**Kick-off: small AC gear motor for conveyor and feeder drives**

Our machine group needs a compact three-phase gear motor for small conveyors, feeders and adjusters. It bolts to the outside of a machine wall and drives a hub on the inside. We expect 5,000 a year. The works cost should stay under 65 euros.

**Duty**
- 5 Nm continuous at the output, in both directions, at 45 rpm ±15%.
- It must still deliver 5 Nm with the mains 10% low.
- 130 N sideways on the shaft, 13 mm from the wall face, and 50 N along it either way.
- Continuous running at 0 to 40 °C. No relubrication.
- People work beside it: 55 dB(A) at 1 m at most.

**Supply**
- 400 V, 50 Hz, three-phase. The machine provides switch, fuse and motor breaker.
- The machine's cable socket is EN 175301-803 form A, three poles and earth, with an M3 centre screw. It plugs in from above.

**Fixed interfaces**
- Four M6 bolts on a 99 mm circle, at 45° to the vertical.
- A 30 mm pilot bore in the wall, centred 5 mm below the centre of the bolt circle. The output shaft runs through its middle, square to the wall.
- The hub clamps on a plain 10 h7 shaft and needs 13 mm of free length.

**Room and mass**
- 190 mm long including the shaft, 95 mm wide, and 120 mm high including the electrical contacts but without the cable socket.
- 3.2 kg at most, since one person fits it overhead.

**Environment**
- Dust and splashed water: IP44 with the cable socket on.

Processes and suppliers are open. Please come back with a layout, the sizing behind it, and a verdict on each point above. Say plainly what still has to be tested.

**Design reasoning**

**What 5 Nm at 45 rpm asks of the motor**

I size the gears for 5.6 Nm and the shaft for 150 N sideways, to keep a margin over the brief. At 44 rpm, 5.6 Nm is 26 W. With an estimated gear efficiency of 0.66 the rotor must give 39 W. Torque falls with the square of the voltage, so I choose 55 W at 2,650 rpm, which is 0.198 Nm. With the mains 10% low, 0.81 × 0.198 × 60 × 0.66 = 6.4 Nm is still there.

The supply suits a cage induction motor, which needs no electronics or brushes. A four-pole motor would need half the reduction, but twice the torque and so about twice the rotor length. That adds 40 mm to a 169 mm unit. Dropping a gear stage recovers only about 12 mm, so it breaks the 190 mm limit. I take two poles.

**Getting 60:1 between four bolts**

A worm would lay the motor along the wall. The motor alone is 93 mm long, and a 60-tooth worm wheel at module 0.8 adds 48 mm, which exceeds even the 120 mm of height. Planetary stages fit, but several planets per stage cost too much, and they do not use the 5 mm offset of the pilot bore. Spur gears do.

Three equal spur stages need about 3.9:1 each. With a 15-tooth, module 0.8 pinion, the last centre distance is about 30 mm. A round barrel around that train reaches some 48 mm radius, over the M6 heads that begin about 44 mm from the centre. Four stages fit: 12:48, 16:40, 14:35 and 15:36, or 4 × 2.5 × 2.5 × 2.4 = 60. The first and third gears share one fixed 5 mm axle and the second runs on another. All wheels stay within 31 mm of the motor's axis.

**Teeth: quiet first, cheap after**

The first mesh runs at motor speed, so it gets a 20° helix. Its pinion is hobbed on the rotor shaft. The wheel is hobbed 42CrMo4. The slower gears have straight teeth and can be pressed from sintered steel, then hardened. The cost limit decides this: wheel and next pinion come out as one piece. The first sintered pinion's teeth run on through the helical wheel as a spline.

The last mesh carries 5.6 Nm / 14.4 mm = 389 N. Over 10 mm of face at module 0.8 that is 49 MPa before the tooth-form factor, and under 150 MPa even with a factor of 3. The flanks govern: 190 × 2.5 × √(389 / (12 × 10) × 51 / 36) = 1,020 MPa. Whether the sintered steel lasts at that isn't shown; its density and hardening have to be settled before release.

**Holding the output shaft on both sides of its wheel**

Two ball bearings in front of the wheel would sit about 6 mm apart. The rear one would then take 414 × 20.5 / 6 = 1,400 N from the teeth. I put one 6900 bearing in front and a bridge behind the wheel. The bridge takes 414 × 20.5 / 29.7 = 286 N, plus 86 N from the side load.

The third gear's wheel passes 5.9 mm from the shaft's centre, so even a 12 mm ball bearing would touch it. The bridge is therefore oil-filled sintered bronze, 7 mm thick, on an 8 mm stub: 372 / (8 × 7) = 6.6 MPa. A shim sets 0.2 mm of end play.

**A housing that locates everything**

The gear housing is die-cast zinc. The mass limit leaves room for it. Zinc is easy on the die and allows draft of about 0.5° on the barrel, which serves the cost target. Cored posts carry axles and bridge, and seats are milled with 0.3 mm of stock. Four M4 screws run through the gear room into the motor's front shield. Their circle is turned 6°: unturned, one screw would pass 0.1 mm from the third gear's wheel instead of 1.6 mm.

The axles are pressed into the front shield and also dowel the housing. The 65 mm register only guides, with 0.15 mm of play, and holds an O-ring.

**Motor: tube, stator, rotor**

The tube is 6063 aluminium, 83 mm across, extruded with two inner lands for the plug's screws. The shields are die-cast A380, turned at seat and spigot. Four M4 tie screws clamp tube and shields.

The 79.1 mm stator is pressed into a 79 mm bore, so heat passes straight to the tube, and I leave out a fan. Each of the twelve slots holds 540 conductors of 0.25 mm. At an estimated 0.19 A that is 3.9 A/mm².

The rotor runs with a 0.25 mm air gap. Its cage is cast from A380, the shields' alloy. It conducts worse than pure aluminium, so bars and end rings are made large.

The front bearing is held between a shoulder and a circlip, because the helix pushes both ways: 62 N × tan 20° = 23 N at rated torque. The rear one slides against a wave washer.

**What I buy**

Bearings, pins, key, screws, washers, seals and the plug with its gasket are bought to standard sizes. The plug sits on a moulded rubber saddle, and brass sleeves limit the squeeze.

**Order of assembly**

1. Wind the stator, press it into the warmed tube, stake it and insert the tie-screw sleeves.
2. Solder and screw down the plug, and lace the leads.
3. Connect the earth and fit the rear shield. Fit axles, bearing, circlip and rotor to the front shield, and close the motor with the tie screws.
4. Load the gears on the axles and grease them.
5. Build shaft, wheel and bridge into the housing, and ease it over the axles while rocking the shaft into mesh.

**Verdict on the brief**

- **Torque:** the motor meets 5 Nm by calculation, with 6.4 Nm at low mains. Efficiency is to be tested; the gears' life is still open.
- **Speed and direction:** 44 rpm at rated motor torque and below 50 unloaded, so 38 to 52 rpm is met on the estimated slip. Swapping two phases reverses it.
- **Side load:** met. At 150 N the bridge sees 6.6 MPa, of some 10 for oil-filled bronze, and the ball bearing 364 N, or 150,000 hours at its 2.7 kN rating.
- **Axial load:** met. Outward it goes to the ball bearing, rated 1.27 kN at rest; inward, 50 N on the 95 mm² where shim and bridge touch is 0.5 MPa.
- **Wall interfaces:** met but for the boss, with 15.2 mm of shaft free where 13 are needed. The boss is drawn at the bore's own 30 mm and needs a tolerance that leaves play.
- **Cable socket:** to be tested. The phase blades are folded channels, 4.8 × 1.8 mm, not flat blades, so their contact in the socket must be tried.
- **Size:** met at 169 × 83 × 107 mm, of 190 × 95 × 120.
- **Mass:** 2.67 kg expected, of 3.2, so met; to be weighed.
- **IP44:** the one open gap into the motor, round the rear shaft end, is 0.25 mm, so a 1 mm wire stays out. Splashing is to be tested.
- **Continuous duty at 40 °C, noise, grease life, bridge wear:** to be tested. The heat has to be worked out first, for the winding and for hands on the case; if it is too much, the tube needs fins.
- **Cost:** not costed; it has to be priced against 65 euros before release. Sintered gears, die castings and the extruded tube serve it.

**What stays open**

The motor is stronger than the gears. At rated torque it could give 7.8 Nm. Stalled, at an estimated 0.84 Nm, it could give over 30. A machine that can jam needs a torque limiter. The model has none, and the machine group has yet to be asked to fit one. The train does not lock itself, and the motor coasts to rest. Where a load could hurt someone by running back or running on, the machine's driven shaft needs a spring-applied brake that closes when the current goes off, and I hold back the motor's release for those machines until it has one. That need is still missed, and the model does not have the brake. Its torque and its place on the driven shaft have to be worked out from each machine's load, and so does its stopping time: it must hold the load soon enough, yet not stop the rotor so hard that the gears are overloaded. The bridge is only 1.5 mm thick between its bore and the gear cut-out, but the teeth push the shaft away from that side, and the side load alone puts at most 86 N on it.

design.py (build123d, millimetres) builds the pieces and their assembly, and ends with product, the parts list, where each made piece names the folder of its shop programs. Its other words: bodies: what moves as one, the first standing still; joins: how the copies of a body hold; joints: a tree, each at 0 in the pose drawn; after: joints that move first; flexible: thin and springy; couples: gears, screws, belts and cables; order: each copy with the way it comes from, and how far; show: about six seconds of the product at work; stands: false if it is held, hung or bolted down; mounted: what a wall, door or bench holds; along: threaded on before the wire is fixed; in_place: wound, tied or threaded where it sits; yearly: how many are made in a year; spec: the ratings, loads, sizes and flows of such a product; lead: screwed in along its way; harnesses: wires and cables with their ends, holds and runs, cut to length; fills: oil, gas, sand, potting or vacuum in a vessel, not drawn. Part 1 of 2:

FILE: design.py
"""Three-phase spur gear motor: 400 V, 55 W, 60:1, 5.6 Nm.

Round pieces are built along their own z, which points from the output to the rear.
"""
from functools import cache
from math import acos, atan, atan2, cos, degrees, hypot, pi, radians, sin, tan

from build123d import *


UP = (Align.CENTER, Align.CENTER, Align.MIN)
STOCK = 0.3  # on cast faces that are machined

# Gear housing
HOUSING_L, BARREL_D, FLANGE_T = 54.8, 71.5, 4
FLANGE_PCD, FLANGE_HOLE, EAR_R, EAR_ANGLE = 99, 7, 6.5, 26
RIBS, RIB_T, RIB_TIP = 12, 2.2, 41.3
EJECTOR_PCD, EJECTOR_D = 82, 5.5
BOSS_D, BOSS_H, OFFSET = 30, 2, 5  # the centring boss and the output lie below the motor's axis
ROOM_D, REGISTER_D, REGISTER_L, LEAD_IN = 63, 65, 4.5, 1  # 30 degree lead-ins for the O-ring and the pins
HUB_D, HUB_TOP, OUTPUT_BEARING, RELIEF_D, SHAFT_HOLE = 27, 8, 1, 19, 11
POST_D, POST_A, POST_B, WEB_T = 9, 18.3, 22.8, 3
SCREW_PCD, SCREW_TURN, SCREW_SEAT, SCREW_BOSS, SCREW_L, SEAL_T = 56, 6, 8, 11, 50, 1  # M4 at 1.2 Nm

# Gear train
STAGES = [(0.5, 12, 48, 20), (0.7, 16, 40, 0), (0.8, 14, 35, 0), (0.8, 15, 36, 0)]  # module, pinion, wheel, helix
PINION_W, WHEEL_W = (6, 6, 7.5, 12), (6, 4.5, 6, 10)
SHIFT, BACKLASH = 0.4, 0.04  # plus on pinions and minus on wheels; off each tooth
AXLE_D, AXLE_L, AXLE_DEPTH, AXLE_B_R = 5, 45, 6, 16.5  # 5 m6 is 5.004 to 5.012
AXLE_CORE, AXLE_DRILL, AXLE_SEAT, AXLE_FIT, GEAR_BORE, REAM_ROOM = 3.5, 4.8, 4.98, 5.03, 5.05, 0.7
WASHER_T, GEAR_PLAY, SPACER_BORE, SPACER_D, SPACER_L = 0.5, 0.3, 5.2, 8.4, 7.5
SPLINE_D, SPLINE_BORE, SPLINE_GRIP = 12.4, 10.2, 0.02  # the first pinion's teeth run on through the first wheel

# Output
SHAFT_D, JOURNAL_D, SHAFT_OUT = 10, 9.99, 21  # 10 h7
RING_D, RING_W, RING_AT = 14.5, 3, -5.8
OUTPUT_SEAT, OUTPUT_BEARING_W, SHOULDER_D, COLLAR_D, COLLAR_T = 10.005, 6, 12.5, 14, 2  # 6900 on k5
WHEEL_BORE, WHEEL_SEAT, WHEEL_HUB, WHEEL_HUB_L = 12, 12.01, 23, 6
KEY_W, KEY_L, KEY_SEAT, KEY_IN, KEY_OUT = 4, 12, 3.98, 2.5, 1.8  # DIN 6885 A, P9 in the shaft
STUB_BORE, STUB_D, END_PLAY = 8, 7.97, 0.2  # the play is set by the choice of shim
BRIDGE_T, BRIDGE_R, BRIDGE_RIM, SCREW_DIP, PIN_DIP = 7, 21, 5, 12, 48  # its posts lie so many degrees below the output
BRIDGE_POST, BRIDGE_SCREW_L, BRIDGE_TAP, BRIDGE_DRILL, PIN_L = 10, 16, 10.6, 12, 12  # M5
CENTRE_D, CENTRE_L = 2, 4.5  # 60 degree centre holes

# Motor frame
MOTOR_D, TUBE_L, FRONT_RIM, REAR_RIM = 83, 87, 2.5, 2
CAP_D, CAP_H, CAP_HOLE, TIE_PCD = 31, 2, 8.4, 73
TUBE_BORE, SPIGOT_D, SPIGOT_L, REGISTER_FIT = 79, 78.96, 3, 64.85  # the register only guides; the axles locate the housing
CORD, GLAND_D, GLAND_AT, GLAND_W = 1, 63.45, 1.3, 1.5  # the O-ring's groove in the register
RAW_BORE, LAND_W, LAND_Y, GROOVE_W, GROOVE_R, SPOT_D = 78, 6, 35.5, 8, 39.7, 5  # the extrusion's inside
TIE_L, TIE_HOLE, TIE_SINK, SINK_DEEP = 90, 4.3, 7.8, 0.5  # DIN 965 M4
BEARING_D, BEARING_OD, BEARING_W, SHAFT_SEAT, SEAT_D = 8, 22, 7, 8.006, 22.02  # 608 on k5 in H7
SHIELD_HUB, FRONT_HUB, FRONT_SEAT, FRONT_HOLE, DISH_D, BOSS_TOP = 28, 16, 6.2, 19, 59, 8.5
CLIP_GROOVE, CLIP_W = 23, 1.1  # DIN 472 22 x 1
REAR_WEB, REAR_HUB, WAVE_GAP, LUG_H = 3, 8, 1.5, 5.5
EARTH_H, EARTH_R, EARTH_ANGLE, EARTH_TAP, EARTH_DRILL, LUG_T, TOOTHED_T = 5.5, 17.5, 310, 5.6, 6.4, 0.8, 0.4  # M3

# Stator and rotor
STACK_AT, STACK_L, STATOR_D, STATOR_BORE, AIR_GAP = 77, 40, 79.1, 40, 0.25
SLOTS, SLOT_MOUTH, SLOT_TOP, SLOT_AT, SLOT_R, NOTCH_W = 12, 2.2, 21.2, 25.8, 4.5, 5
LINER_T, LINER_LEG, CUFF, WEDGE_T, WEDGE_BEND, WEDGE_LAP = 0.2, 3.5, 2.5, 0.25, 0.3, 2.5
HEAD_IN, HEAD_OUT, HEAD_L, HEAD_R = 21, 33, 15, 4  # three coils cross in a head, and their copper fills 46% of it
BARRIER_D, BARRIER_T, TIE_SLEEVE_BORE, TIE_SLEEVE_L = 72, 0.25, 4.4, 79.5
CONDUCTORS, WIRE_D = 540, 0.25  # in each slot
BARS, BAR_D, BAR_R, BAR_FOOT, SKEW = 15, 4, 16.9, 13, 24  # bars and rings are sized for the alloy's 0.085 ohm mm2/m when warm
END_RING_IN, END_RING_L, ROTOR_STOCK = 7.5, 8, 0.15
ROTOR_BORE, NECK_D, BODY_D, TAIL_D = 10, 5.4, 9.9, 7.9
GRIP = 0.06  # the knurl is drawn plain, so much larger than its bore

# Plug, EN 175301-803 form A, with channel-section phase blades
PLUG_AT, PLUG_W, PLUG_H, PLUG_R = 129, 29.5, 10, 4.5
SADDLE_W, SADDLE_T, SQUEEZE = 30.5, 1.5, 0.5
FACE_W, FACE_R, FACE_T, FACE_HOLE, FACE_SLOT_L, FACE_SLOT_W = 29, 4, 1.5, 7, 7.5, 1.6
BLADE_R, BLADE_W, BLADE_DEEP, BLADE_T, BLADE_H, BEND_R = 9, 4.8, 1.8, 0.46, 11, 0.4
EARTH_W, EARTH_T, EARTH_BLADE_H = 6.3, 0.76, 12.5
BLADE_EYE, EARTH_EYE, EYE_DOWN, BLADE_TIP = 1.6, 2.2, 4, 0.7
DECK_T, PLUG_WALL, PLUG_SCREWS, PLUG_SEAT, SLEEVE_D, SLEEVE_L = 2.5, 2, 18, 7.5, 4.5, 6
LEAD_HOLE, LEAD_CORNER, GROMMET_T, GROMMET_L = 19, 4.8, 1, 6.5
ROOT_L, TAIL_L, TAIL_W, EARTH_TAIL, TAIL_EYE = 3.5, 7, 2.8, 3.6, 1.1

# Labels; angles run from the top toward -y
LABEL_W, LABEL_L, LABEL_T, LABEL_AT, LABEL_PITCH, LABEL_FROM = 18.5, 100, 0.1, 67, 19, 24
MARK_D, MARK_AT, MARK_ANGLE = 15, 129.5, 83

# Stations along the axis, from the flange's face
AXIS_Z = MOTOR_D / 2
FRONT_AT = HOUSING_L - REGISTER_L
TUBE_AT = FRONT_AT + REGISTER_L + FRONT_RIM
REAR_AT = TUBE_AT + TUBE_L
FRONT_BEARING, REAR_BEARING = FRONT_AT + FRONT_SEAT, REAR_AT - REAR_HUB
THIRD_AT = POST_A + WASHER_T + GEAR_PLAY
FIRST_AT = THIRD_AT + PINION_W[3] + WHEEL_W[2] + WASHER_T
SECOND_AT = POST_B + SPACER_L + GEAR_PLAY
ROTOR_AT = FIRST_AT + PINION_W[1]
ROTOR_L = REAR_AT + REAR_RIM + CAP_H - 0.3 - ROTOR_AT
AXLE_AT = FRONT_AT + AXLE_DEPTH - AXLE_L
POST_FLOOR = AXLE_AT - 0.5
WHEEL_L = WHEEL_HUB_L + WHEEL_W[3]
WHEEL_AT = THIRD_AT + 0.4 - WHEEL_HUB_L
KEY_AT = WHEEL_AT + WHEEL_L / 2
BRIDGE_AT = WHEEL_AT + WHEEL_L + WASHER_T + END_PLAY
PIN_AT = BRIDGE_AT - AXLE_DEPTH
CLIP_AT = FRONT_SEAT + BEARING_W  # along the front shield
DECK_Z = MOTOR_D + SADDLE_T + PLUG_H
ROTOR_D = STATOR_BORE - 2 * AIR_GAP
LUG_AT = REAR_AT - EARTH_H - TOOTHED_T
SPOT_Z = DECK_Z - PLUG_SEAT - SLEEVE_L
LAND_FROM, LAND_TO = STACK_AT + STACK_L - TUBE_AT, TUBE_L - SPIGOT_L - 0.3  # along the tube


def polar(r, angle, about=(0, 0)):
    return about[0] + r * cos(radians(angle)), about[1] + r * sin(radians(angle))


def four(circle, start=0):
    return [polar(circle / 2, start + 90 * k) for k in range(4)]


def heading(a, b):
    return degrees(atan2(b[1] - a[1], b[0] - a[0]))


def corner(a, b, c):
    """The angle between a triangle's sides a and b."""
    return degrees(acos((a * a + b * b - c * c) / (2 * a * b)))


# The axes, as seen from the rear
CENTRES = [m * (z1 + z2) / 2 / cos(radians(helix)) for m, z1, z2, helix in STAGES]
MOTOR, OUTPUT = (0, 0), (0, -OFFSET)
AXLE_A = polar(CENTRES[0], corner(CENTRES[0], OFFSET, CENTRES[3]) - 90)
AXLE_B = polar(AXLE_B_R, heading(MOTOR, AXLE_A) + corner(CENTRES[0], AXLE_B_R, CENTRES[1]))
AXES = [MOTOR, AXLE_A, AXLE_B, AXLE_A, OUTPUT]
BRIDGE_SCREWS, BRIDGE_PINS = ([polar(BRIDGE_R, a, OUTPUT) for a in (-dip, 180 + dip)] for dip in (SCREW_DIP, PIN_DIP))
AXLE_POSTS = [(AXLE_A, POST_D, POST_A, POST_FLOOR), (AXLE_B, POST_D, POST_B, POST_FLOOR)]  # place, diameter, top, the hole's floor
PIN_POSTS = [(at, POST_D, BRIDGE_AT, PIN_AT) for at in BRIDGE_PINS]
SCREW_POSTS = [(at, BRIDGE_POST, BRIDGE_AT, BRIDGE_AT - BRIDGE_TAP) for at in BRIDGE_SCREWS]
POSTS = AXLE_POSTS + PIN_POSTS + SCREW_POSTS
SCREWS, TIES, EARTH_AT = four(SCREW_PCD, SCREW_TURN), four(TIE_PCD), polar(EARTH_R, EARTH_ANGLE)
TURNS = [0]  # of each shaft, so that its teeth are in mesh
for (_, z1, z2, _), a, b in zip(STAGES, AXES, AXES[1:]):
    TURNS.append(heading(b, a) + 180 / z2 + (heading(a, b) - TURNS[-1]) * z1 / z2)


def tip_d(stage, pinion):
    m, z1, z2, helix = STAGES[stage]
    return m * ((z1 if pinion else z2) / cos(radians(helix)) + 2 + 2 * (SHIFT if pinion else -SHIFT))


def gear_outline(stage, pinion, backlash=BACKLASH):
    """The pinion or the wheel of a stage: 20 degree involute teeth with round roots."""
    m, z1, z2, helix = STAGES[stage]
    z, shift = (z1, SHIFT) if pinion else (z2, -SHIFT)
    lean, pressure = radians(helix), radians(20)
    across = atan(tan(pressure) / cos(lean))
    pitch, tip = m * z / 2 / cos(lean), tip_d(stage, pinion) / 2
    base, root = pitch * cos(across), tip - 2.25 * m
    half = (pi / 2 + 2 * shift * tan(pressure) - backlash / m) / z + tan(across) - across
    foot = max(base, root + 0.3 * m)
    radii = [foot + (tip - foot) * k for k in (0, 0.15, 0.4, 0.7, 1)]
    flank = [(r, degrees(half - tan(acos(base / r)) + acos(base / r))) for r in radii]
    with BuildSketch(mode=Mode.PRIVATE) as outline:
        with BuildLine():
            for at in (360 * k / z for k in range(z)):
                rise = Spline([polar(r, at - a) for r, a in flank])
                fall = Spline([polar(r, at + a) for r, a in flank])
                ThreePointArc(rise @ 1, polar(tip, at), fall @ 1)
                ThreePointArc(fall @ 0, polar(root, at + 180 / z), polar(foot, at + 360 / z - flank[0][1]))
        make_face()
    return outline.face()


def teeth(stage, pinion):
    """The toothed part of a pinion or wheel, from z = 0."""
    m, z1, z2, helix = STAGES[stage]
    z, hand, width = (z1, 1, PINION_W[stage]) if pinion else (z2, -1, WHEEL_W[stage])
    if helix:
        return twisted(gear_outline(stage, pinion), width, hand * degrees(2 * width * sin(radians(helix)) / (m * z)))
    return Solid.extrude(gear_outline(stage, pinion), (0, 0, width))


def twisted(face, length, angle):
    return Solid.extrude_linear_with_rotation(face, (0, 0, 0), (0, 0, length), angle)


def turned(profile, rounds=(), radius=1, at=(0, 0), mode=Mode.ADD):
    """Revolves (radius, z) points about z; those numbered in rounds are filleted."""
    with BuildSketch(Plane.XZ, mode=Mode.PRIVATE) as section:
        Polygon(*profile, align=None)
        if rounds:
            fillet([section.vertices().sort_by_distance((*profile[k], 0))[0] for k in rounds], radius)
    add(Pos(*at) * Solid.revolve(section.sketch.face(), 360, Axis.Z), mode=mode)


def peg(d, start, end, draft=0, at=(0, 0), mode=Mode.ADD):
    """A round boss or hole: d across at its end, and wider toward its start by the draft."""
    wide = d / 2 + abs(end - start) * tan(radians(draft))
    turned([(0, start), (wide, start), (d / 2, end), (0, end)], at=at, mode=mode)


def point_l(d, point=140):
    return d / 2 / tan(radians(point / 2))


def drilled(d, start, end, at=(0, 0), point=140):
    """A blind hole that ends in the drill's point."""
    cone = point_l(d, point) * (1 if end > start else -1)
    turned([(0, start), (d / 2, start), (d / 2, end), (0, end + cone)], at=at, mode=Mode.SUBTRACT)


def roots(builder, z, inside, outside):
    """The edges of the floor at z that lie between two radii."""
    floors = builder.faces().filter_by(Plane.XY).filter_by_position(Axis.Z, z - 0.01, z + 0.01)
    return [e for e in floors.edges() if inside < hypot((e @ 0.5).X, (e @ 0.5).Y) < outside]


def centre_hole(d, end, way):
    turned([(0, end), (d / 2, end), (0, end + way * d / 2 * tan(radians(60)))], mode=Mode.SUBTRACT)


def make_ring(bore, outside, length):
    with BuildPart() as ring:
        Cylinder(outside / 2, length, align=UP)
        Hole(bore / 2)
    return ring.part


# ---- Gearhead

@cache
def gear_housing_casting():
    with BuildPart() as casting:
        with BuildSketch(Plane.XY.offset(-STOCK)) as flange:
            apex = FLANGE_PCD / 2 + EAR_R / sin(radians(EAR_ANGLE))
            with PolarLocations(apex, 4, 45):
                Polygon((0, 0), polar(35, 180 - EAR_ANGLE), polar(35, 180 + EAR_ANGLE), align=None)
            Circle(MOTOR_D / 2)
            fillet(flange.vertices().sort_by_distance((0, 0, 0))[-4:], EAR_R)
            fillet(flange.vertices().sort_by_distance((0, 0, 0))[:8], 3)
        extrude(amount=FLANGE_T + STOCK, taper=1)
        with BuildSketch(Plane.XY.offset(FLANGE_T)) as barrel:
            Circle(BARREL_D / 2)
            with PolarLocations(RIB_TIP, RIBS):
                Rectangle(10, RIB_T, align=(Align.MAX, Align.CENTER))
            fillet([v for v in barrel.vertices() if hypot(v.X, v.Y) < RIB_TIP - 1 and abs(v.Y) > 0.1], 0.5)
        extrude(amount=HOUSING_L + STOCK - FLANGE_T, taper=0.55)
        fillet(roots(casting, FLANGE_T, BARREL_D / 2 - 1, BARREL_D / 2 + 1), 0.5)
        mouth = REGISTER_D / 2 - STOCK
        turned([(0, FLANGE_T), (ROOM_D / 2, FLANGE_T), (mouth, HOUSING_L + STOCK), (0, HOUSING_L + STOCK)], [1], mode=Mode.SUBTRACT)
        peg(BOSS_D + 2 * STOCK, 0, -BOSS_H, 3, OUTPUT)
        # the bearing's hub, and cored posts for the axles and the bridge, each tied to hub and wall
        peg(HUB_D, FLANGE_T, HUB_TOP, 1.5, OUTPUT)
        for at, d, top, _ in POSTS:
            peg(d, FLANGE_T, top + STOCK, 1, at)
        fillet(roots(casting, FLANGE_T, 0, ROOM_D / 2 - 1.2), 0.5)
        for at, _, top, floor in POSTS:
            for length, side, high in ((BRIDGE_R - HUB_D / 2 + 1, Align.MAX, HUB_TOP - 0.5), (BRIDGE_R, Align.MIN, top - 2)):
                with BuildSketch(Plane.XY.offset(FLANGE_T)):
                    with Locations(at):
                        Rectangle(length, WEB_T, heading(OUTPUT, at), (side, Align.CENTER))
                    Circle(REGISTER_D / 2 + 1, mode=Mode.INTERSECT)
                extrude(amount=high - FLANGE_T, taper=1)
            peg(AXLE_CORE, top + STOCK, floor + 0.5, 1.5, at, Mode.SUBTRACT)
            peg(AXLE_D, -STOCK, floor - 5, 1.5, at, Mode.SUBTRACT)
        seat, floor, relief = SEAT_D / 2 - STOCK, OUTPUT_BEARING + STOCK, OUTPUT_BEARING - 0.6
        turned([(0, relief), (RELIEF_D / 2, relief), (RELIEF_D / 2 + 0.1, floor), (seat - 0.2, floor), (seat, HUB_TOP - 0.8),
                (seat + 0.7, HUB_TOP), (0, HUB_TOP)], at=OUTPUT, mode=Mode.SUBTRACT)
        peg(SHAFT_HOLE, -BOSS_H, relief, 3, OUTPUT, Mode.SUBTRACT)
        for at in SCREWS:
            peg(13, FLANGE_T, SCREW_BOSS, 3, at)
            peg(8.4, -STOCK, SCREW_SEAT, 3, at, Mode.SUBTRACT)
            peg(4.5, SCREW_SEAT, SCREW_BOSS, 3, at, Mode.SUBTRACT)
        for at in four(FLANGE_PCD, 45):
            peg(FLANGE_HOLE, FLANGE_T, -STOCK, 2, at, Mode.SUBTRACT)
        for at in four(EJECTOR_PCD, 45):
            peg(EJECTOR_D, FLANGE_T, FLANGE_T - 0.2, 10, at, Mode.SUBTRACT)
    return casting.part


def lead_in(d, top, at=MOTOR):
    peg(d, top, top - LEAD_IN, 30, at, Mode.SUBTRACT)


def make_gear_housing():
    with BuildPart() as housing:
        add(gear_housing_casting())
        turned([(BOSS_D / 2, 0), (MOTOR_D, 0), (MOTOR_D, -5), (BOSS_D / 2, -5)], at=OUTPUT, mode=Mode.SUBTRACT)
        split(bisect_by=Plane.XY.offset(HOUSING_L), keep=Keep.BOTTOM)
        peg(REGISTER_D, HOUSING_L, FRONT_AT - 0.3, mode=Mode.SUBTRACT)
        lead_in(REGISTER_D, HOUSING_L)
        peg(SEAT_D, HUB_TOP, OUTPUT_BEARING, at=OUTPUT, mode=Mode.SUBTRACT)
        for at, d, top, _ in POSTS:
            peg(d + 2, top, top + 1, at=at, mode=Mode.SUBTRACT)
        for posts, d in ((AXLE_POSTS, AXLE_FIT), (PIN_POSTS, AXLE_SEAT)):
            for at, _, top, floor in posts:
                peg(d, top, floor, at=at, mode=Mode.SUBTRACT)
                drilled(AXLE_DRILL, top, floor - REAM_ROOM, at)
                lead_in(d, top, at)
        for at, _, top, floor in SCREW_POSTS:
            peg(5, top, floor, at=at, mode=Mode.SUBTRACT)  # M5
            drilled(4.2, top, top - BRIDGE_DRILL, at)
    return housing.part


def make_first_pinion(bore=GEAR_BORE, ground=True):
    with BuildPart() as pinion:
        extrude(gear_outline(1, True), PINION_W[1] + WHEEL_W[0], (0, 0, 1))
        Hole(bore / 2)
        if ground:  # the tips centre the first wheel, and their step stops it
            add(Pos(Z=PINION_W[1]) * make_ring(SPLINE_D + SPLINE_GRIP, 2 * SPLINE_D, WHEEL_W[0]), mode=Mode.SUBTRACT)
    return pinion.part


def spline_hole():
    with BuildSketch(mode=Mode.PRIVATE) as hole:
        add(gear_outline(1, True, -BACKLASH))
        Circle(SPLINE_D / 2, mode=Mode.INTERSECT)
        Circle(SPLINE_BORE / 2)
    return hole.face()


def make_first_wheel():
    with BuildPart() as wheel:
        add(teeth(0, False))
        extrude(spline_hole(), WHEEL_W[0], (0, 0, 1), mode=Mode.SUBTRACT)
    return wheel.part


def cluster(stage, bore):
    """The wheel of a stage in one with the pinion of the next."""
    with BuildPart() as gear:
        add(teeth(stage + 1, True))
        add(Pos(Z=PINION_W[stage + 1]) * teeth(stage, False))
        Hole(bore / 2)
    return gear.part


def make_second_gear(bore=GEAR_BORE):
    return cluster(1, bore)


def make_third_gear(bore=GEAR_BORE):
    return cluster(2, bore)


def make_output_wheel(bore=WHEEL_BORE):
    with BuildPart() as wheel:
        peg(WHEEL_HUB, 0, WHEEL_HUB_L)
        add(Pos(Z=WHEEL_HUB_L) * teeth(3, False))
        with BuildSketch():
            Circle(bore / 2)
            RectangleRounded(KEY_W, WHEEL_BORE / 2 + KEY_OUT, 0.25, align=(Align.CENTER, Align.MIN))
        extrude(amount=WHEEL_L, mode=Mode.SUBTRACT)
    return wheel.part


def make_spacer():
    return make_ring(SPACER_BORE, SPACER_D, SPACER_L)


def output_profile(stock=0):
    """(radius, z) up to the collar from the front end, and from the rear; the stock is ground off journal, seats and stub."""
    journal, seat, wheel, stub = (d / 2 + stock for d in (JOURNAL_D, OUTPUT_SEAT, WHEEL_SEAT, STUB_D))
    shoulder, collar, step, end = OUTPUT_BEARING + OUTPUT_BEARING_W, WHEEL_AT - COLLAR_T, WHEEL_AT + WHEEL_L, BRIDGE_AT + BRIDGE_T
    return ([(journal - 0.3, -SHAFT_OUT), (journal, 0.3 - SHAFT_OUT), (journal, OUTPUT_BEARING), (seat, OUTPUT_BEARING), (seat, shoulder),
             (SHOULDER_D / 2, shoulder), (SHOULDER_D / 2, collar), (COLLAR_D / 2, collar)],
            [(stub - 0.3, end), (stub, end - 0.5), (stub, step), (wheel - 0.3, step), (wheel, step - 0.8), (wheel, WHEEL_AT), (COLLAR_D / 2, WHEEL_AT)])


def make_key(width=KEY_W):
    with BuildPart() as key:
        with BuildSketch(Plane.ZX.offset(WHEEL_BORE / 2 - KEY_IN)):
            SlotOverall(KEY_L, width)
        extrude(amount=KEY_W)
        chamfer(key.faces().sort_by(Axis.Y)[-1].edges(), 0.2)
    return key.part


def make_output_shaft():
    (front, rear), end = output_profile(), BRIDGE_AT + BRIDGE_T
    with BuildPart() as shaft:
        turned([(0, -SHAFT_OUT), *front, *rear[::-1], (0, end)])
        add(Pos(Z=KEY_AT) * make_key(KEY_SEAT), mode=Mode.SUBTRACT)
        centre_hole(CENTRE_D, -SHAFT_OUT, 1)
        centre_hole(CENTRE_D, end, -1)
    return shaft.part


def make_bridge(stock=0):
    """The oil-filled bearing behind the output wheel, on one round and one oblong pin hole."""
    y = -OFFSET
    with BuildPart() as bridge:
        with BuildSketch() as outline:
            Polygon((0, y + 3), BRIDGE_SCREWS[1], BRIDGE_PINS[1], (0, y - 5), BRIDGE_PINS[0], BRIDGE_SCREWS[0], align=None)
            offset(amount=BRIDGE_RIM)
            fillet(outline.vertices().filter_by_position(Axis.X, -0.1, 0.1).sort_by(Axis.Y)[0], BRIDGE_RIM)
            with Locations(AXLE_A):
                Circle(tip_d(2, False) / 2 + 0.4, mode=Mode.SUBTRACT)
            with Locations(OUTPUT):
                Circle(STUB_BORE / 2 - stock, mode=Mode.SUBTRACT)
            with Locations(BRIDGE_SCREWS):
                Circle(5.5 / 2, mode=Mode.SUBTRACT)
            with Locations(BRIDGE_PINS[0]):
                Circle(AXLE_FIT / 2 - stock, mode=Mode.SUBTRACT)
            with Locations(BRIDGE_PINS[1]):
                SlotCenterToCenter(0.6, AXLE_FIT, mode=Mode.SUBTRACT)
        extrude(amount=BRIDGE_T)
    return bridge.part


# ---- Motor

def tube_section():
    """Two lands take the plug's screws, and four grooves clear the rear shield's lugs."""
    with BuildSketch(mode=Mode.PRIVATE) as section:
        Circle(MOTOR_D / 2)
        Circle(RAW_BORE / 2, mode=Mode.SUBTRACT)
        with Locations((-PLUG_SCREWS / 2, LAND_Y), (PLUG_SCREWS / 2, LAND_Y)):
            Rectangle(LAND_W, 4, align=(Align.CENTER, Align.MIN))
        with PolarLocations(0, 4):
            Rectangle(GROOVE_R, GROOVE_W, align=(Align.MIN, Align.CENTER), mode=Mode.SUBTRACT)
    return section.sketch


def make_motor_tube(staked=True):
    bore, top = TUBE_BORE / 2, Plane.ZX.shift_origin((0, 0, PLUG_AT - TUBE_AT))
    with BuildPart() as tube:
        extrude(tube_section(), TUBE_L)
        for end, floor, way in ((0, LAND_FROM, 1), (TUBE_L, LAND_TO, -1)):
            turned([(0, end), (bore + 0.5, end), (bore, end + way * 0.5), (bore, floor), (0, floor)], mode=Mode.SUBTRACT)
        with BuildSketch(top):  # under the plug
            RectangleRounded(LEAD_HOLE, LEAD_HOLE, LEAD_CORNER, rotation=45)
            with Locations(PLUG_CORNERS):
                Circle(1.5)  # M3
        extrude(amount=AXIS_Z, mode=Mode.SUBTRACT)
        with BuildSketch(top.offset(SPOT_Z - AXIS_Z)):
            with Locations(PLUG_CORNERS):
                Circle(SPOT_D / 2)
        extrude(amount=3, mode=Mode.SUBTRACT)
        if staked:  # four lugs keep the stator on its shoulder when heat loosens the fit
            for ahead, mode in ((0.5, Mode.ADD), (1.5, Mode.SUBTRACT)):
                with Locations((0, 0, STACK_AT - TUBE_AT - ahead)):
                    with PolarLocations(bore, 4, 45):
                        Box(1, 4, 1, mode=mode)
    return tube.part


@cache
def front_shield_casting():
    # Dished toward the gears, to make room for the winding's head
    web, plate, s = REGISTER_L, REGISTER_L + FRONT_RIM, STOCK
    register, rim, spigot, lip = REGISTER_FIT / 2 + s, MOTOR_D / 2 + s, SPIGOT_D / 2 + s, plate + SPIGOT_L
    with BuildPart() as casting:
        turned([(FRONT_HOLE / 2 - 0.3, -s), (register, -s), (register + 0.15, web - s), (rim, web - s), (rim + 0.1, plate + s),
                (spigot + 0.1, plate + s), (spigot, lip), (spigot - 3, lip), (spigot - 3.3, plate), (DISH_D / 2 + 0.3, plate), (DISH_D / 2, web),
                (SHIELD_HUB / 2 + 0.5, web), (SHIELD_HUB / 2, FRONT_HUB), (SEAT_D / 2 - s, FRONT_HUB), (SEAT_D / 2 - s - 0.5, FRONT_SEAT + s),
                (FRONT_HOLE / 2 + 0.1, FRONT_SEAT + s)], [8])
        with BuildSketch(Plane.XY.offset(web)):  # a lug for each pair of screws
            for screw, tie in zip(SCREWS, TIES):
                SlotCenterPoint((Vector(screw) + Vector(tie)) / 2, tie, 9)
            Circle(SPIGOT_D / 2 - 0.5, mode=Mode.INTERSECT)
        extrude(amount=BOSS_TOP - web, taper=5)
        for at in (AXLE_A, AXLE_B):
            peg(POST_D, web, BOSS_TOP, 3, at)
        fillet(roots(casting, web, SHIELD_HUB / 2, DISH_D / 2 + 1), 0.8)
        with BuildSketch(Plane.XY.offset(BOSS_TOP)):  # gaps in the spigot for the tie screws' sleeves
            with PolarLocations(TIE_PCD / 2, 4):
                Rectangle(10, NOTCH_W + 1)
        extrude(amount=SPIGOT_L, taper=-5, mode=Mode.SUBTRACT)
        for at in (AXLE_A, AXLE_B):
            peg(AXLE_CORE, -s, AXLE_DEPTH - 1, 3.5, at, Mode.SUBTRACT)
        for at in SCREWS:
            peg(2.5, BOSS_TOP, -s, 2, at, Mode.SUBTRACT)
        r, cone = TIE_SINK / 2, REGISTER_L + SINK_DEEP
        for at in TIES:  # cored countersinks keep the heads under the joint face and leave the register whole
            turned([(0, -s), (r, -s), (r, cone), (r - 1.9, cone + 1.9), (0, cone + 1.9)], at=at, mode=Mode.SUBTRACT)
    return casting.part


def make_front_shield():
    plate, register, rim, spigot = REGISTER_L + FRONT_RIM, REGISTER_FIT / 2, MOTOR_D / 2, SPIGOT_D / 2
    lip, seat = plate + SPIGOT_L, SEAT_D / 2
    with BuildPart() as shield:
        add(front_shield_casting())
        turned([(0, 0), (register - 0.3, 0), (register, 0.5), (register, REGISTER_L), (rim, REGISTER_L), (rim, plate), (spigot, plate),
                (spigot, lip - 0.3), (spigot - 1, lip + 0.7), (spigot - 1, FRONT_HUB), (seat + 0.3, FRONT_HUB), (seat, FRONT_HUB - 0.3),
                (seat, FRONT_SEAT), (0, FRONT_SEAT)], mode=Mode.INTERSECT)
        add(Pos(Z=GLAND_AT) * make_ring(GLAND_D, REGISTER_D, GLAND_W), mode=Mode.SUBTRACT)
        peg(CLIP_GROOVE, CLIP_AT, CLIP_AT + CLIP_W, mode=Mode.SUBTRACT)
        for at in (AXLE_A, AXLE_B):
            peg(AXLE_SEAT, 0, AXLE_DEPTH, at=at, mode=Mode.SUBTRACT)
            drilled(AXLE_DRILL, 0, AXLE_DEPTH + REAM_ROOM, at)
        with Locations(SCREWS):
            Hole(2)  # M4
        with Locations(TIES):
            Hole(TIE_HOLE / 2)
    return shield.part


@cache
def rear_shield_casting():
    web, floor, face, s = REAR_RIM - REAR_WEB, BEARING_W + WAVE_GAP - REAR_HUB, REAR_RIM + STOCK, STOCK
    rim, spigot = MOTOR_D / 2 + s, SPIGOT_D / 2 + s
    with BuildPart() as casting:
        turned([(CAP_HOLE / 2 - 0.8, face + CAP_H), (CAP_D / 2 + s, face + CAP_H), (CAP_D / 2 + s + 0.1, face), (rim, face), (rim + 0.1, -s),
                (spigot + 0.2, -s), (spigot + 0.1, -SPIGOT_L), (spigot - 3, -SPIGOT_L), (spigot - 3.3, web), (SHIELD_HUB / 2 + 0.3, web),
                (SHIELD_HUB / 2, -REAR_HUB), (SEAT_D / 2 - s, -REAR_HUB), (SEAT_D / 2 - s - 0.45, floor - s), (CAP_HOLE / 2 - 0.5, floor - s)], [8, 9])
        with BuildSketch(Plane.XY.offset(web)):  # lugs for the tie screws
            with PolarLocations(TIE_PCD / 2, 4):
                Circle(4.5)
            Circle(spigot + 0.15, mode=Mode.INTERSECT)
        extrude(amount=-LUG_H - web, taper=3)
        for at in TIES:
            peg(2.5, -LUG_H, face, 2, at, Mode.SUBTRACT)
        fillet(roots(casting, web, SHIELD_HUB / 2 + 2, TIE_PCD / 2 - 1.5), 0.8)
        peg(8, web, -EARTH_H, 3, EARTH_AT)
    return casting.part


def make_rear_shield():
    rim, spigot, cap, top = MOTOR_D / 2, SPIGOT_D / 2, CAP_D / 2, REAR_RIM + CAP_H
    floor = BEARING_W + WAVE_GAP - REAR_HUB
    with BuildPart() as shield:
        add(rear_shield_casting())
        turned([(CAP_HOLE / 2, top), (cap - 0.3, top), (cap, top - 0.3), (cap, REAR_RIM), (rim - 0.4, REAR_RIM), (rim, REAR_RIM - 0.4), (rim, 0),
                (spigot, 0), (spigot, -REAR_HUB), (SEAT_D / 2 + 0.3, -REAR_HUB), (SEAT_D / 2, 0.3 - REAR_HUB), (SEAT_D / 2, floor),
                (CAP_HOLE / 2, floor)], mode=Mode.INTERSECT)
        with Locations(TIES):
            Hole(2)  # M4
        peg(3, -EARTH_H, EARTH_TAP - EARTH_H, at=EARTH_AT, mode=Mode.SUBTRACT)  # M3
        drilled(2.5, -EARTH_H, EARTH_DRILL - EARTH_H, EARTH_AT)
    return shield.part


def slot(radius, top):
    """A pear-shaped slot along x; the teeth beside it have parallel sides."""
    lean = 180 / SLOTS
    x, y = polar(radius, 90 + lean, (SLOT_AT, 0))
    narrow = y - (x - top) * tan(radians(lean))
    with BuildSketch(mode=Mode.PRIVATE) as outline:
        with BuildLine():
            ThreePointArc((x, y), (SLOT_AT + radius, 0), (x, -y))
            Polyline((x, -y), (top, -narrow), (top, narrow), (x, y))
        make_face()
    return outline.sketch


def make_stator_core():
    with BuildPart() as core:
        with BuildSketch():
            Circle(STATOR_D / 2)
            Circle(STATOR_BORE / 2, mode=Mode.SUBTRACT)
            with PolarLocations(0, SLOTS, 180 / SLOTS):
                add(slot(SLOT_R, SLOT_TOP), mode=Mode.SUBTRACT)
                Rectangle(SLOT_AT, SLOT_MOUTH, align=(Align.MIN, Align.CENTER), mode=Mode.SUBTRACT)
            with PolarLocations(STATOR_D / 2, 4):  # the tie screws pass behind teeth
                SlotCenterToCenter(STATOR_D - TIE_PCD, NOTCH_W, mode=Mode.SUBTRACT)
        extrude(amount=STACK_L)
    return core.part


def make_slot_liner():
    lean = 180 / SLOTS
    with BuildPart() as liner:  # with a cuff at each end
        with BuildSketch(Plane.XY.offset(-CUFF)):
            with BuildLine():
                ends = []
                for r in (SLOT_R, SLOT_R - LINER_T):
                    x, y = polar(r, 90 + lean, (SLOT_AT, 0))
                    u, v = polar(LINER_LEG, 180 + lean, (x, y))
                    Line((u, v), (x, y))
                    ThreePointArc((x, y), (SLOT_AT + r, 0), (x, -y))
                    Line((x, -y), (u, -v))
                    ends.append(((u, v), (u, -v)))
                for a, b in zip(*ends):
                    Line(a, b)
            make_face()
        extrude(amount=STACK_L + 2 * CUFF)
    return liner.part


def wedge_sections():
    """A U that closes the liner and laps both its legs, and the room that is left for the wire."""
    lean, radius = 180 / SLOTS, SLOT_R - LINER_T
    rooms = [slot(radius - inset, SLOT_TOP + inset).face() for inset in (0, WEDGE_T)]
    outer, inner = (f.fillet_2d(r, f.vertices().group_by(Axis.X)[0]) for f, r in zip(rooms, (WEDGE_BEND + WEDGE_T, WEDGE_BEND)))
    bend = outer.vertices().group_by(Axis.X)[1].sort_by(Axis.Y)[-1]
    x, y = polar(WEDGE_LAP, lean, (bend.X, bend.Y))
    u, v = polar(2 * WEDGE_T, lean - 90, (x, y))
    with BuildSketch(mode=Mode.PRIVATE) as wedge:
        Polygon((0, -y), (x, -y), (u, -v), (u, v), (x, y), (0, y), align=None)
        add(outer, mode=Mode.INTERSECT)
        add(inner, mode=Mode.SUBTRACT)
    with BuildSketch(mode=Mode.PRIVATE) as wire:
        add(outer)
        add(wedge.sketch, mode=Mode.SUBTRACT)
    return wedge.sketch, wire.sketch


def make_slot_wedge():
    with BuildPart() as wedge:
        with BuildSketch(Plane.XY.offset(-CUFF)):
            add(wedge_sections()[0])
        extrude(amount=STACK_L + 2 * CUFF)
    return wedge.part


def make_winding():
    # Three phases in star; the heads include the phase separators and the lacing
    wire = wedge_sections()[1]
    with BuildPart() as winding:
        with BuildSketch(Plane.XY.offset(-CUFF)):
            with PolarLocations(0, SLOTS, 180 / SLOTS):
                add(wire)
        extrude(amount=STACK_L + 2 * CUFF)
        for near, way in ((-CUFF, -1), (STACK_L + CUFF, 1)):
            far = near + way * HEAD_L
            turned([(HEAD_IN, near), (HEAD_OUT, near), (HEAD_OUT, far), (HEAD_IN, far)], [2, 3], HEAD_R)
    return winding.part


def make_head_barrier():
    """Film between the winding's head and the front shield."""
    with BuildPart() as barrier:
        with BuildSketch():
            Circle(BARRIER_D / 2)
            Circle(SHIELD_HUB / 2 + 0.5, mode=Mode.SUBTRACT)
            with Locations(TIES):
                Circle(TIE_SLEEVE_BORE / 2, mode=Mode.SUBTRACT)
        extrude(amount=BARRIER_T)
    return barrier.part


@cache
def rotor_bars():
    """Pear-shaped, so that the teeth between them have parallel sides."""
    lean = 180 / BARS
    head, foot = BAR_D / 2, BAR_D / 2 - (BAR_R - BAR_FOOT) * sin(radians(lean))
    (x, y), (u, v) = polar(head, 90 + lean, (BAR_R, 0)), polar(foot, 90 + lean, (BAR_FOOT, 0))
    with BuildSketch(mode=Mode.PRIVATE) as section:
        with BuildLine():
            ThreePointArc((x, -y), (BAR_R + head, 0), (x, y))
            Line((x, y), (u, v))
            ThreePointArc((u, v), (BAR_FOOT - foot, 0), (u, -v))
            Line((u, -v), (x, -y))
        make_face()
    bar = twisted(section.face(), STACK_L, SKEW)
    return [Rot(Z=360 * k / BARS) * bar for k in range(BARS)]


def make_rotor_core(stock=0):
    bars = rotor_bars()
    with BuildPart() as core:
        add(make_ring(ROTOR_BORE, ROTOR_D + 2 * stock, STACK_L))
        add(bars, mode=Mode.SUBTRACT)
    return core.part


def make_cage():
    bars, r = rotor_bars(), BAR_R + BAR_D / 2 + 0.2
    with BuildPart() as cage:
        for near, way in ((0, -1), (STACK_L, 1)):
            far = near + way * END_RING_L
            turned([(END_RING_IN, near), (r, near), (r - 0.3, far), (END_RING_IN + 0.5, far)], [2, 3])
        add(bars)
    return cage.part


def rotor_profile(stock=0):
    """(radius, z) behind the pinion; the stock is ground off the bearing seats."""
    seat, body, knurl, tail = SHAFT_SEAT / 2 + stock, BODY_D / 2, (ROTOR_BORE + GRIP) / 2, TAIL_D / 2
    front, stack, rear = FRONT_BEARING - ROTOR_AT, STACK_AT - ROTOR_AT, REAR_BEARING - ROTOR_AT
    return [(NECK_D / 2, PINION_W[0]), (NECK_D / 2, front), (seat - 0.3, front), (seat, front + 0.8), (seat, front + BEARING_W), (body, front + BEARING_W),
            (body, stack - 1), (knurl, stack), (knurl, stack + STACK_L), (body, stack + STACK_L + 1), (body, rear), (seat, rear),
            (seat, rear + BEARING_W), (tail, rear + BEARING_W + 1), (tail, ROTOR_L - 0.4), (tail - 0.4, ROTOR_L)]


def make_rotor_shaft():
    with BuildPart() as shaft:
        add(teeth(0, True))
        turned([(0, PINION_W[0]), *rotor_profile(), (0, ROTOR_L)])  # the neck lets the hob run out
        centre_hole(CENTRE_D, 0, 1)
        centre_hole(2 * CENTRE_D, ROTOR_L, -1)
        drilled(CENTRE_D, ROTOR_L, ROTOR_L - CENTRE_L, point=118)
    return shaft.part


# ---- Plug: a bought unit on a saddle

def eyes(height, eye):
    """A blade's latch hole, the hole that keys it in the deck, and its solder eye."""
    return [(height - EYE_DOWN, eye), (-DECK_T / 2, TAIL_EYE), (1.8 - TAIL_L, TAIL_EYE)]


def make_phase_blade():
    with BuildPart() as blade:
        with BuildSketch(Plane.XZ.offset(ROOT_L)) as channel:
            Rectangle(BLADE_W, BLADE_DEEP, align=(Align.CENTER, Align.MIN))
            fillet(channel.vertices().group_by(Axis.Y)[0], BEND_R + BLADE_T)
            with Locations((0, BLADE_T)):
                RectangleRounded(BLADE_W - 2 * BLADE_T, 2 * BLADE_DEEP, BEND_R, align=(Align.CENTER, Align.MIN), mode=Mode.SUBTRACT)
        extrude(amount=-ROOT_L - BLADE_H)
        with BuildSketch() as tapered:
            with Locations((0, -ROOT_L)):
                Rectangle(BLADE_W, ROOT_L + BLADE_H, align=(Align.CENTER, Align.MIN))
            chamfer(tapered.vertices().group_by(Axis.Y)[-1], BLADE_TIP)
        extrude(amount=BLADE_DEEP, mode=Mode.INTERSECT)
        Box(TAIL_W, TAIL_L, BLADE_T, align=(Align.CENTER, Align.MAX, Align.MIN))
        for y, d in eyes(BLADE_H, BLADE_EYE):
            peg(d, 0, BLADE_T, at=(0, y), mode=Mode.SUBTRACT)
    return blade.part


def make_earth_blade():
    with BuildPart() as blade:
        with BuildSketch() as outline:
            with Locations((0, -ROOT_L)):
                Rectangle(EARTH_W, ROOT_L + EARTH_BLADE_H, align=(Align.CENTER, Align.MIN))
            fillet(outline.vertices().group_by(Axis.Y)[-1], 1)
            Rectangle(EARTH_TAIL, TAIL_L, align=(Align.CENTER, Align.MAX))
        extrude(amount=EARTH_T)
        for y, d in eyes(EARTH_BLADE_H, EARTH_EYE):
            peg(d, 0, EARTH_T, at=(0, y), mode=Mode.SUBTRACT)
    return blade.part


def upright(angle, deep):
    """A blade's place on the deck, its open side toward the middle."""
    return Rot(Z=angle) * Plane((BLADE_R + deep / 2, 0, 0), x_dir=(0, -1, 0), z_dir=(-1, 0, 0)).location


PHASE_PLACES, EARTH_PLACE = [upright(a, BLADE_DEEP) for a in (-90, 0, 90)], upright(180, EARTH_T)
PLUG_CORNERS = four(PLUG_SCREWS * 2 ** 0.5, 45)


def make_plug_body():
    inserts = [*(place * make_phase_blade() for place in PHASE_PLACES), EARTH_PLACE * make_earth_blade(), make_centre_nut()]
    with BuildPart() as body:
        with BuildSketch(Plane.XY.offset(1 - PLUG_H)):
            RectangleRounded(PLUG_W, PLUG_W, PLUG_R)
        extrude(amount=PLUG_H - 1, taper=1)
        with BuildSketch(Plane.XY.offset(1 - PLUG_H)):
            RectangleRounded(PLUG_W - 1, PLUG_W - 1, PLUG_R - 0.5)
        extrude(amount=-1, taper=2)
        with BuildSketch(Plane.XY.offset(-PLUG_H)) as room:
            Rectangle(PLUG_W - 2 * PLUG_WALL, PLUG_W - 2 * PLUG_WALL)
            with Locations(PLUG_CORNERS):
                Circle(4.6, mode=Mode.SUBTRACT)
            add(room.faces().sort_by(SortBy.AREA)[-1], mode=Mode.REPLACE)
            fillet(room.vertices(), 0.8)
        extrude(amount=PLUG_H - DECK_T, taper=1, mode=Mode.SUBTRACT)
        peg(7.5, -DECK_T, -7.5, 1)
        peg(4, 0, -6, mode=Mode.SUBTRACT)
        for at in PLUG_CORNERS:
            peg(6, 0, -PLUG_SEAT, 1, at, Mode.SUBTRACT)
            peg(SLEEVE_D + 0.1, -PLUG_SEAT, -PLUG_H, 1, at, Mode.SUBTRACT)
        add(inserts, mode=Mode.SUBTRACT)
    return body.part


def make_saddle():
    """Drawn free: the plug squeezes it by 11 to 25%, as far as the sleeves let it."""
    top, inside = Plane.XY.offset(SADDLE_T + SQUEEZE), LEAD_HOLE - 2 * GROMMET_T
    with BuildPart() as saddle:
        with BuildSketch(top):
            RectangleRounded(SADDLE_W, SADDLE_W, PLUG_R + 0.5)
            with Locations(PLUG_CORNERS):
                Circle(SLEEVE_D / 2 + 0.2, mode=Mode.SUBTRACT)
        extrude(amount=-6)
        with Locations((0, 0, -AXIS_Z)):
            Cylinder(MOTOR_D / 2, 2 * SADDLE_W, rotation=(0, 90, 0), mode=Mode.SUBTRACT)
        with BuildSketch(Plane.XY.offset(1)):  # a grommet for the leads, notched for the tie screw and its lug
            RectangleRounded(LEAD_HOLE, LEAD_HOLE, LEAD_CORNER, rotation=45)
        extrude(amount=-1 - GROMMET_L)
        with Locations((0, 0, (TUBE_BORE - MOTOR_D) / 2)):
            Box(SADDLE_W, 10, GROMMET_L, align=(Align.CENTER, Align.CENTER, Align.MAX), mode=Mode.SUBTRACT)
        with BuildSketch(top):
            RectangleRounded(inside, inside, LEAD_CORNER - GROMMET_T, rotation=45)
        extrude(amount=-10, mode=Mode.SUBTRACT)
    return saddle.part


def make_plug_gasket():
    with BuildPart() as gasket:
        with BuildSketch():
            RectangleRounded(FACE_W, FACE_W, FACE_R)
            Circle(FACE_HOLE / 2, mode=Mode.SUBTRACT)
            with PolarLocations(BLADE_R, 4):  # the slots grip the phase blades
                SlotOverall(FACE_SLOT_L, FACE_SLOT_W, 90, mode=Mode.SUBTRACT)
        extrude(amount=FACE_T)
    return gasket.part


# ---- Bought parts

def make_screw(d, length, head, height, key):
    """A socket cap screw, or with a negative key a pan head with a cross recess."""
    with BuildPart() as screw:
        edge = 0.1 * d if key > 0 else 0.4 * d
        turned([(0, -length), (0.38 * d, -length), (d / 2, 0.12 * d - length), (d / 2, 0), (head / 2, 0),
                (head / 2, height - edge), (head / 2 - edge, height), (0, height)])
        with BuildSketch(Plane.XY.offset(height)):
            if key > 0:
                RegularPolygon(key / 2, 6, major_radius=False)
            else:
                Rectangle(-key, 0.7)
                Rectangle(0.7, -key)
        extrude(amount=-0.55 * height, mode=Mode.SUBTRACT)
    return screw.part


def make_tie_screw():
    with BuildPart() as screw:  # DIN 965 M4
        turned([(0, 0), (3.75, 0), (3.75, 0.45), (2, 2.2), (2, TIE_L - 0.5), (1.5, TIE_L), (0, TIE_L)])
        with BuildSketch():
            Rectangle(4, 0.9)
            Rectangle(0.9, 4)
        extrude(amount=1.4, mode=Mode.SUBTRACT)
    return screw.part


def make_centre_nut():
    with BuildPart() as nut:
        peg(4, 0, -5)
        peg(5, -4, -5)  # moulded in
        Hole(1.5)
    return nut.part


def make_pin(length):
    r = AXLE_D / 2
    with BuildPart() as pin:
        turned([(0, 0), (r - 0.3, 0), (r, 0.6), (r, length - 0.6), (r - 0.3, length), (0, length)])
    return pin.part


def make_bearing(bore, width):
    """The inner ring, and the outer ring in one with its seals and its row of balls."""
    pitch, section = (bore + BEARING_OD) / 4, BEARING_OD - bore
    shoulder, ball = bore + 0.32 * section, 0.12 * section
    with BuildPart() as inner:
        add(make_ring(bore, shoulder, width))
        with Locations((0, 0, width / 2)):
            Torus(pitch, ball, mode=Mode.SUBTRACT)
    with BuildPart() as outer:
        add(make_ring(shoulder + 0.5, BEARING_OD, width))
        with Locations((0, 0, width / 2)):
            Torus(pitch, ball - 0.02)
    return inner.part, outer.part


def make_circlip():
    with BuildPart() as clip:
        with BuildSketch():
            Circle(CLIP_GROOVE / 2)
            with Locations((0, 0.6)):
                Circle(9.6, mode=Mode.SUBTRACT)
            with Locations((-3.8, 8.4), (3.8, 8.4)):
                Circle(1.9)
                Circle(1, mode=Mode.SUBTRACT)
            Rectangle(4, CLIP_GROOVE, align=(Align.CENTER, Align.MIN), mode=Mode.SUBTRACT)
        extrude(amount=1)
    return clip.part


def make_shaft_ring():
    bore, r = SHAFT_D / 2 - 0.2, RING_D / 2
    with BuildPart() as ring:
        turned([(bore, 0), (r - 1.3, 0), (r, 1), (r, RING_W), (bore, RING_W)], [1, 2, 3], 0.5)
    return ring.part


def make_o_ring():
    with BuildPart() as ring:
        Torus((REGISTER_D + GLAND_D) / 4, CORD / 2)
    return ring.part


def make_wave_washer():
    # Three waves, 2.5 high when free; drawn 0.2 higher than their gap
    swing, strip = (WAVE_GAP + 0.2 - 0.25) / 2, Face.make_rect(2.2, 0.25, Plane.XZ)
    sections = [Rot(Z=a) * Pos(9.6, 0, WAVE_GAP / 2 + 0.1 + swing * cos(radians(3 * a))) * strip for a in range(0, 121, 15)]
    with BuildPart() as washer:
        with PolarLocations(0, 3):
            add(Solid.make_loft([s.outer_wire() for s in sections]))
    return washer.part


def label(outline, span):
    with BuildPart() as foil:
        with BuildSketch(Plane.XZ):
            add(outline)
        extrude(amount=-MOTOR_D)
        add(Pos(Z=-span) * make_ring(MOTOR_D, MOTOR_D + 2 * LABEL_T, 2 * span), mode=Mode.INTERSECT)
    return foil.part


def make_rating_label():
    return label(RectangleRounded(MOTOR_D * sin(LABEL_L / MOTOR_D), LABEL_W, 1), LABEL_W)


def make_round_label():
    return label(Circle(MARK_D / 2), MARK_D)


def on(x, at=MOTOR, turn=0, flip=False):
    """A place on one of the axes, x from the flange's face."""
    return Plane.YZ.offset(x).location * Pos(at[0], at[1] + AXIS_Z) * Rot(Z=turn) * Rot(X=180 * flip)


def point(x, at=MOTOR):
    return [x, at[0], at[1] + AXIS_Z]

if __name__ == "__main__":
    deck = Pos(PLUG_AT, 0, DECK_Z)
    liner, wedge, blade, axle, pin = make_slot_liner(), make_slot_wedge(), make_phase_blade(), make_pin(AXLE_L), make_pin(PIN_L)
    (inner, outer), (output_inner, output_outer) = make_bearing(BEARING_D, BEARING_W), make_bearing(SHAFT_D, OUTPUT_BEARING_W)
    washer, spacer, tie_sleeve = make_ring(AXLE_D + 0.1, 9, WASHER_T), make_spacer(), make_ring(TIE_SLEEVE_BORE, NOTCH_W, TIE_SLEEVE_L)
    bridge_screw = make_screw(5, BRIDGE_SCREW_L, 8.5, 5, 4)
    tie, cap_screw, rating = make_tie_screw(), make_screw(4, SCREW_L, 7, 4, 3), make_rating_label()
    plug_screw, sleeve, seal = make_screw(3, 10, 5.6, 2.4, -2.8), make_ring(3.2, SLEEVE_D, SLEEVE_L), make_ring(4.2, 7.9, SEAL_T)
    slot_turns = [360 * (k + 0.5) / SLOTS for k in range(SLOTS)]
    assembly = Compound(children=[
        on(0) * make_gear_housing(),  # Gear housing-1
        on(OUTPUT_BEARING, OUTPUT) * output_inner,  # Output bearing inner ring-1
        on(OUTPUT_BEARING, OUTPUT) * output_outer,  # Output bearing outer ring-1
        *[on(AXLE_AT, at) * axle for at in (AXLE_A, AXLE_B)],  # Axle
        on(0, OUTPUT, TURNS[4]) * make_output_shaft(),  # Output shaft-1
        on(KEY_AT, OUTPUT, TURNS[4]) * make_key(),  # Key-1
        on(WHEEL_AT, OUTPUT, TURNS[4]) * make_output_wheel(),  # Output wheel-1
        on(WHEEL_AT + WHEEL_L, OUTPUT) * make_ring(STUB_BORE + 0.1, 14, WASHER_T),  # Shim-1
        on(BRIDGE_AT) * make_bridge(),  # Bridge-1
        *[on(PIN_AT, at) * pin for at in BRIDGE_PINS],  # Bridge pin
        *[on(BRIDGE_AT + BRIDGE_T, at) * bridge_screw for at in BRIDGE_SCREWS],  # Bridge screw
        on(RING_AT, OUTPUT) * make_shaft_ring(),  # Shaft ring-1
        on(THIRD_AT, AXLE_A, TURNS[3]) * make_third_gear(),  # Third gear-1
        on(SECOND_AT, AXLE_B, TURNS[2]) * make_second_gear(),  # Second gear-1
        on(FIRST_AT, AXLE_A, TURNS[1]) * make_first_pinion(),  # First pinion-1
        on(ROTOR_AT, AXLE_A, TURNS[1]) * make_first_wheel(),  # First wheel-1
        *[on(x, AXLE_A) * washer for x in (POST_A, FIRST_AT - WASHER_T, FRONT_AT - WASHER_T)],  # Thrust washer
        *[on(x, AXLE_B) * spacer for x in (POST_B, FRONT_AT - SPACER_L)],  # Spacer
        on(FRONT_AT + GLAND_AT + GLAND_W / 2) * make_o_ring(),  # O-ring-1
        *[on(SCREW_SEAT - SEAL_T, at) * seal for at in SCREWS],  # Sealing washer
        *[on(SCREW_SEAT - SEAL_T, at, flip=True) * cap_screw for at in SCREWS],  # Housing screw
        on(FRONT_AT) * make_front_shield(),  # Front shield-1
        on(TUBE_AT) * make_motor_tube(),  # Motor tube-1
        on(REAR_AT) * make_rear_shield(),  # Rear shield-1
        *[on(HOUSING_L + 0.2, at) * tie for at in TIES],  # Tie screw
        *[on(FRONT_AT + BOSS_TOP + BARRIER_T, at) * tie_sleeve for at in TIES],  # Tie sleeve
        on(FRONT_AT + BOSS_TOP) * make_head_barrier(),  # Head barrier-1
        on(STACK_AT) * make_stator_core(),  # Stator core-1
        *[on(STACK_AT, turn=a) * liner for a in slot_turns],  # Slot liner
        *[on(STACK_AT, turn=a) * wedge for a in slot_turns],  # Slot wedge
        on(STACK_AT) * make_winding(),  # Winding-1
        on(ROTOR_AT) * make_rotor_shaft(),  # Rotor shaft-1
        on(STACK_AT) * make_rotor_core(),  # Rotor core-1
        on(STACK_AT) * make_cage(),  # Cage-1
        *[on(x) * inner for x in (FRONT_BEARING, REAR_BEARING)],  # Bearing inner ring
        *[on(x) * outer for x in (FRONT_BEARING, REAR_BEARING)],  # Bearing outer ring
        on(FRONT_AT + CLIP_AT) * make_circlip(),  # Circlip-1
        on(REAR_BEARING + BEARING_W) * make_wave_washer(),  # Wave washer-1
        on(LUG_AT, EARTH_AT) * make_ring(3.2, 6, TOOTHED_T),  # Toothed washer-1
        on(LUG_AT - LUG_T, EARTH_AT, flip=True) * make_screw(3, 5, 5.6, 2.4, -2.8),  # Earth screw-1
        Pos(PLUG_AT, 0, MOTOR_D) * make_saddle(),  # Saddle-1
        deck * make_plug_body(),  # Plug body-1
        *[deck * place * blade for place in PHASE_PLACES],  # Phase blade
        deck * EARTH_PLACE * make_earth_blade(),  # Earth blade-1
        deck * make_centre_nut(),  # Centre nut-1
        *[deck * Pos(*at, -PLUG_SEAT - SLEEVE_L) * sleeve for at in PLUG_CORNERS],  # Plug sleeve
        *[deck * Pos(*at, -PLUG_SEAT) * plug_screw for at in PLUG_CORNERS],  # Plug screw
        deck * make_plug_gasket(),  # Plug gasket-1
        *[on(LABEL_AT + k * LABEL_PITCH, turn=LABEL_FROM + degrees(LABEL_L / MOTOR_D)) * rating for k in range(2)],  # Rating label
        on(MARK_AT, turn=MARK_ANGLE) * make_round_label(),  # Round label-1
    ])


def made(name, material, finish, **flags):
    return {name: {"folder": name.lower().replace(" ", "_"), "material": material, "finish": finish, **flags}}


def sealed(name, size):
    """A ball bearing with two rubbing seals, which keep the gears' grease in."""
    return {f"{name} {ring} ring": {"bought": f"BEARING {size}", "seals": "2RS"} for ring in ("inner", "outer")}


def copies(name, count):
    return [f"{name}-{k + 1}" for k in range(count)]


def put(names, way, travel):
    return {"put": [names] if isinstance(names, str) else names, "from": way, "travel": travel}


REAR, FRONT, ABOVE = [1, 0, 0], [-1, 0, 0], [0, 0, 1]
SHAFTS = ["rotor", "first", "second", "third", "output"]
MESHES = [["First wheel-1", "Rotor shaft-1"], ["Second gear-1", "First pinion-1"], ["Third gear-1", "Second gear-1"], ["Output wheel-1", "Third gear-1"]]
BLADES = [*copies("Phase blade", 3), "Earth blade-1"]
LINERS, WEDGES = copies("Slot liner", SLOTS), copies("Slot wedge", SLOTS)
HEAD_END, LEAD_R = STACK_AT + STACK_L + CUFF + HEAD_L, (HEAD_IN + HEAD_OUT) / 2
PLUG = "appliance plug EN 175301-803 form A, 3 + PE, 400 V, with solder tails and M3 nut"


def tail(blade, r, angle):
    return {"on": blade, "by": "solder", "at": [*polar(r, angle, (PLUG_AT, 0)), DECK_Z - TAIL_L], "out": [0, 0, -1]}
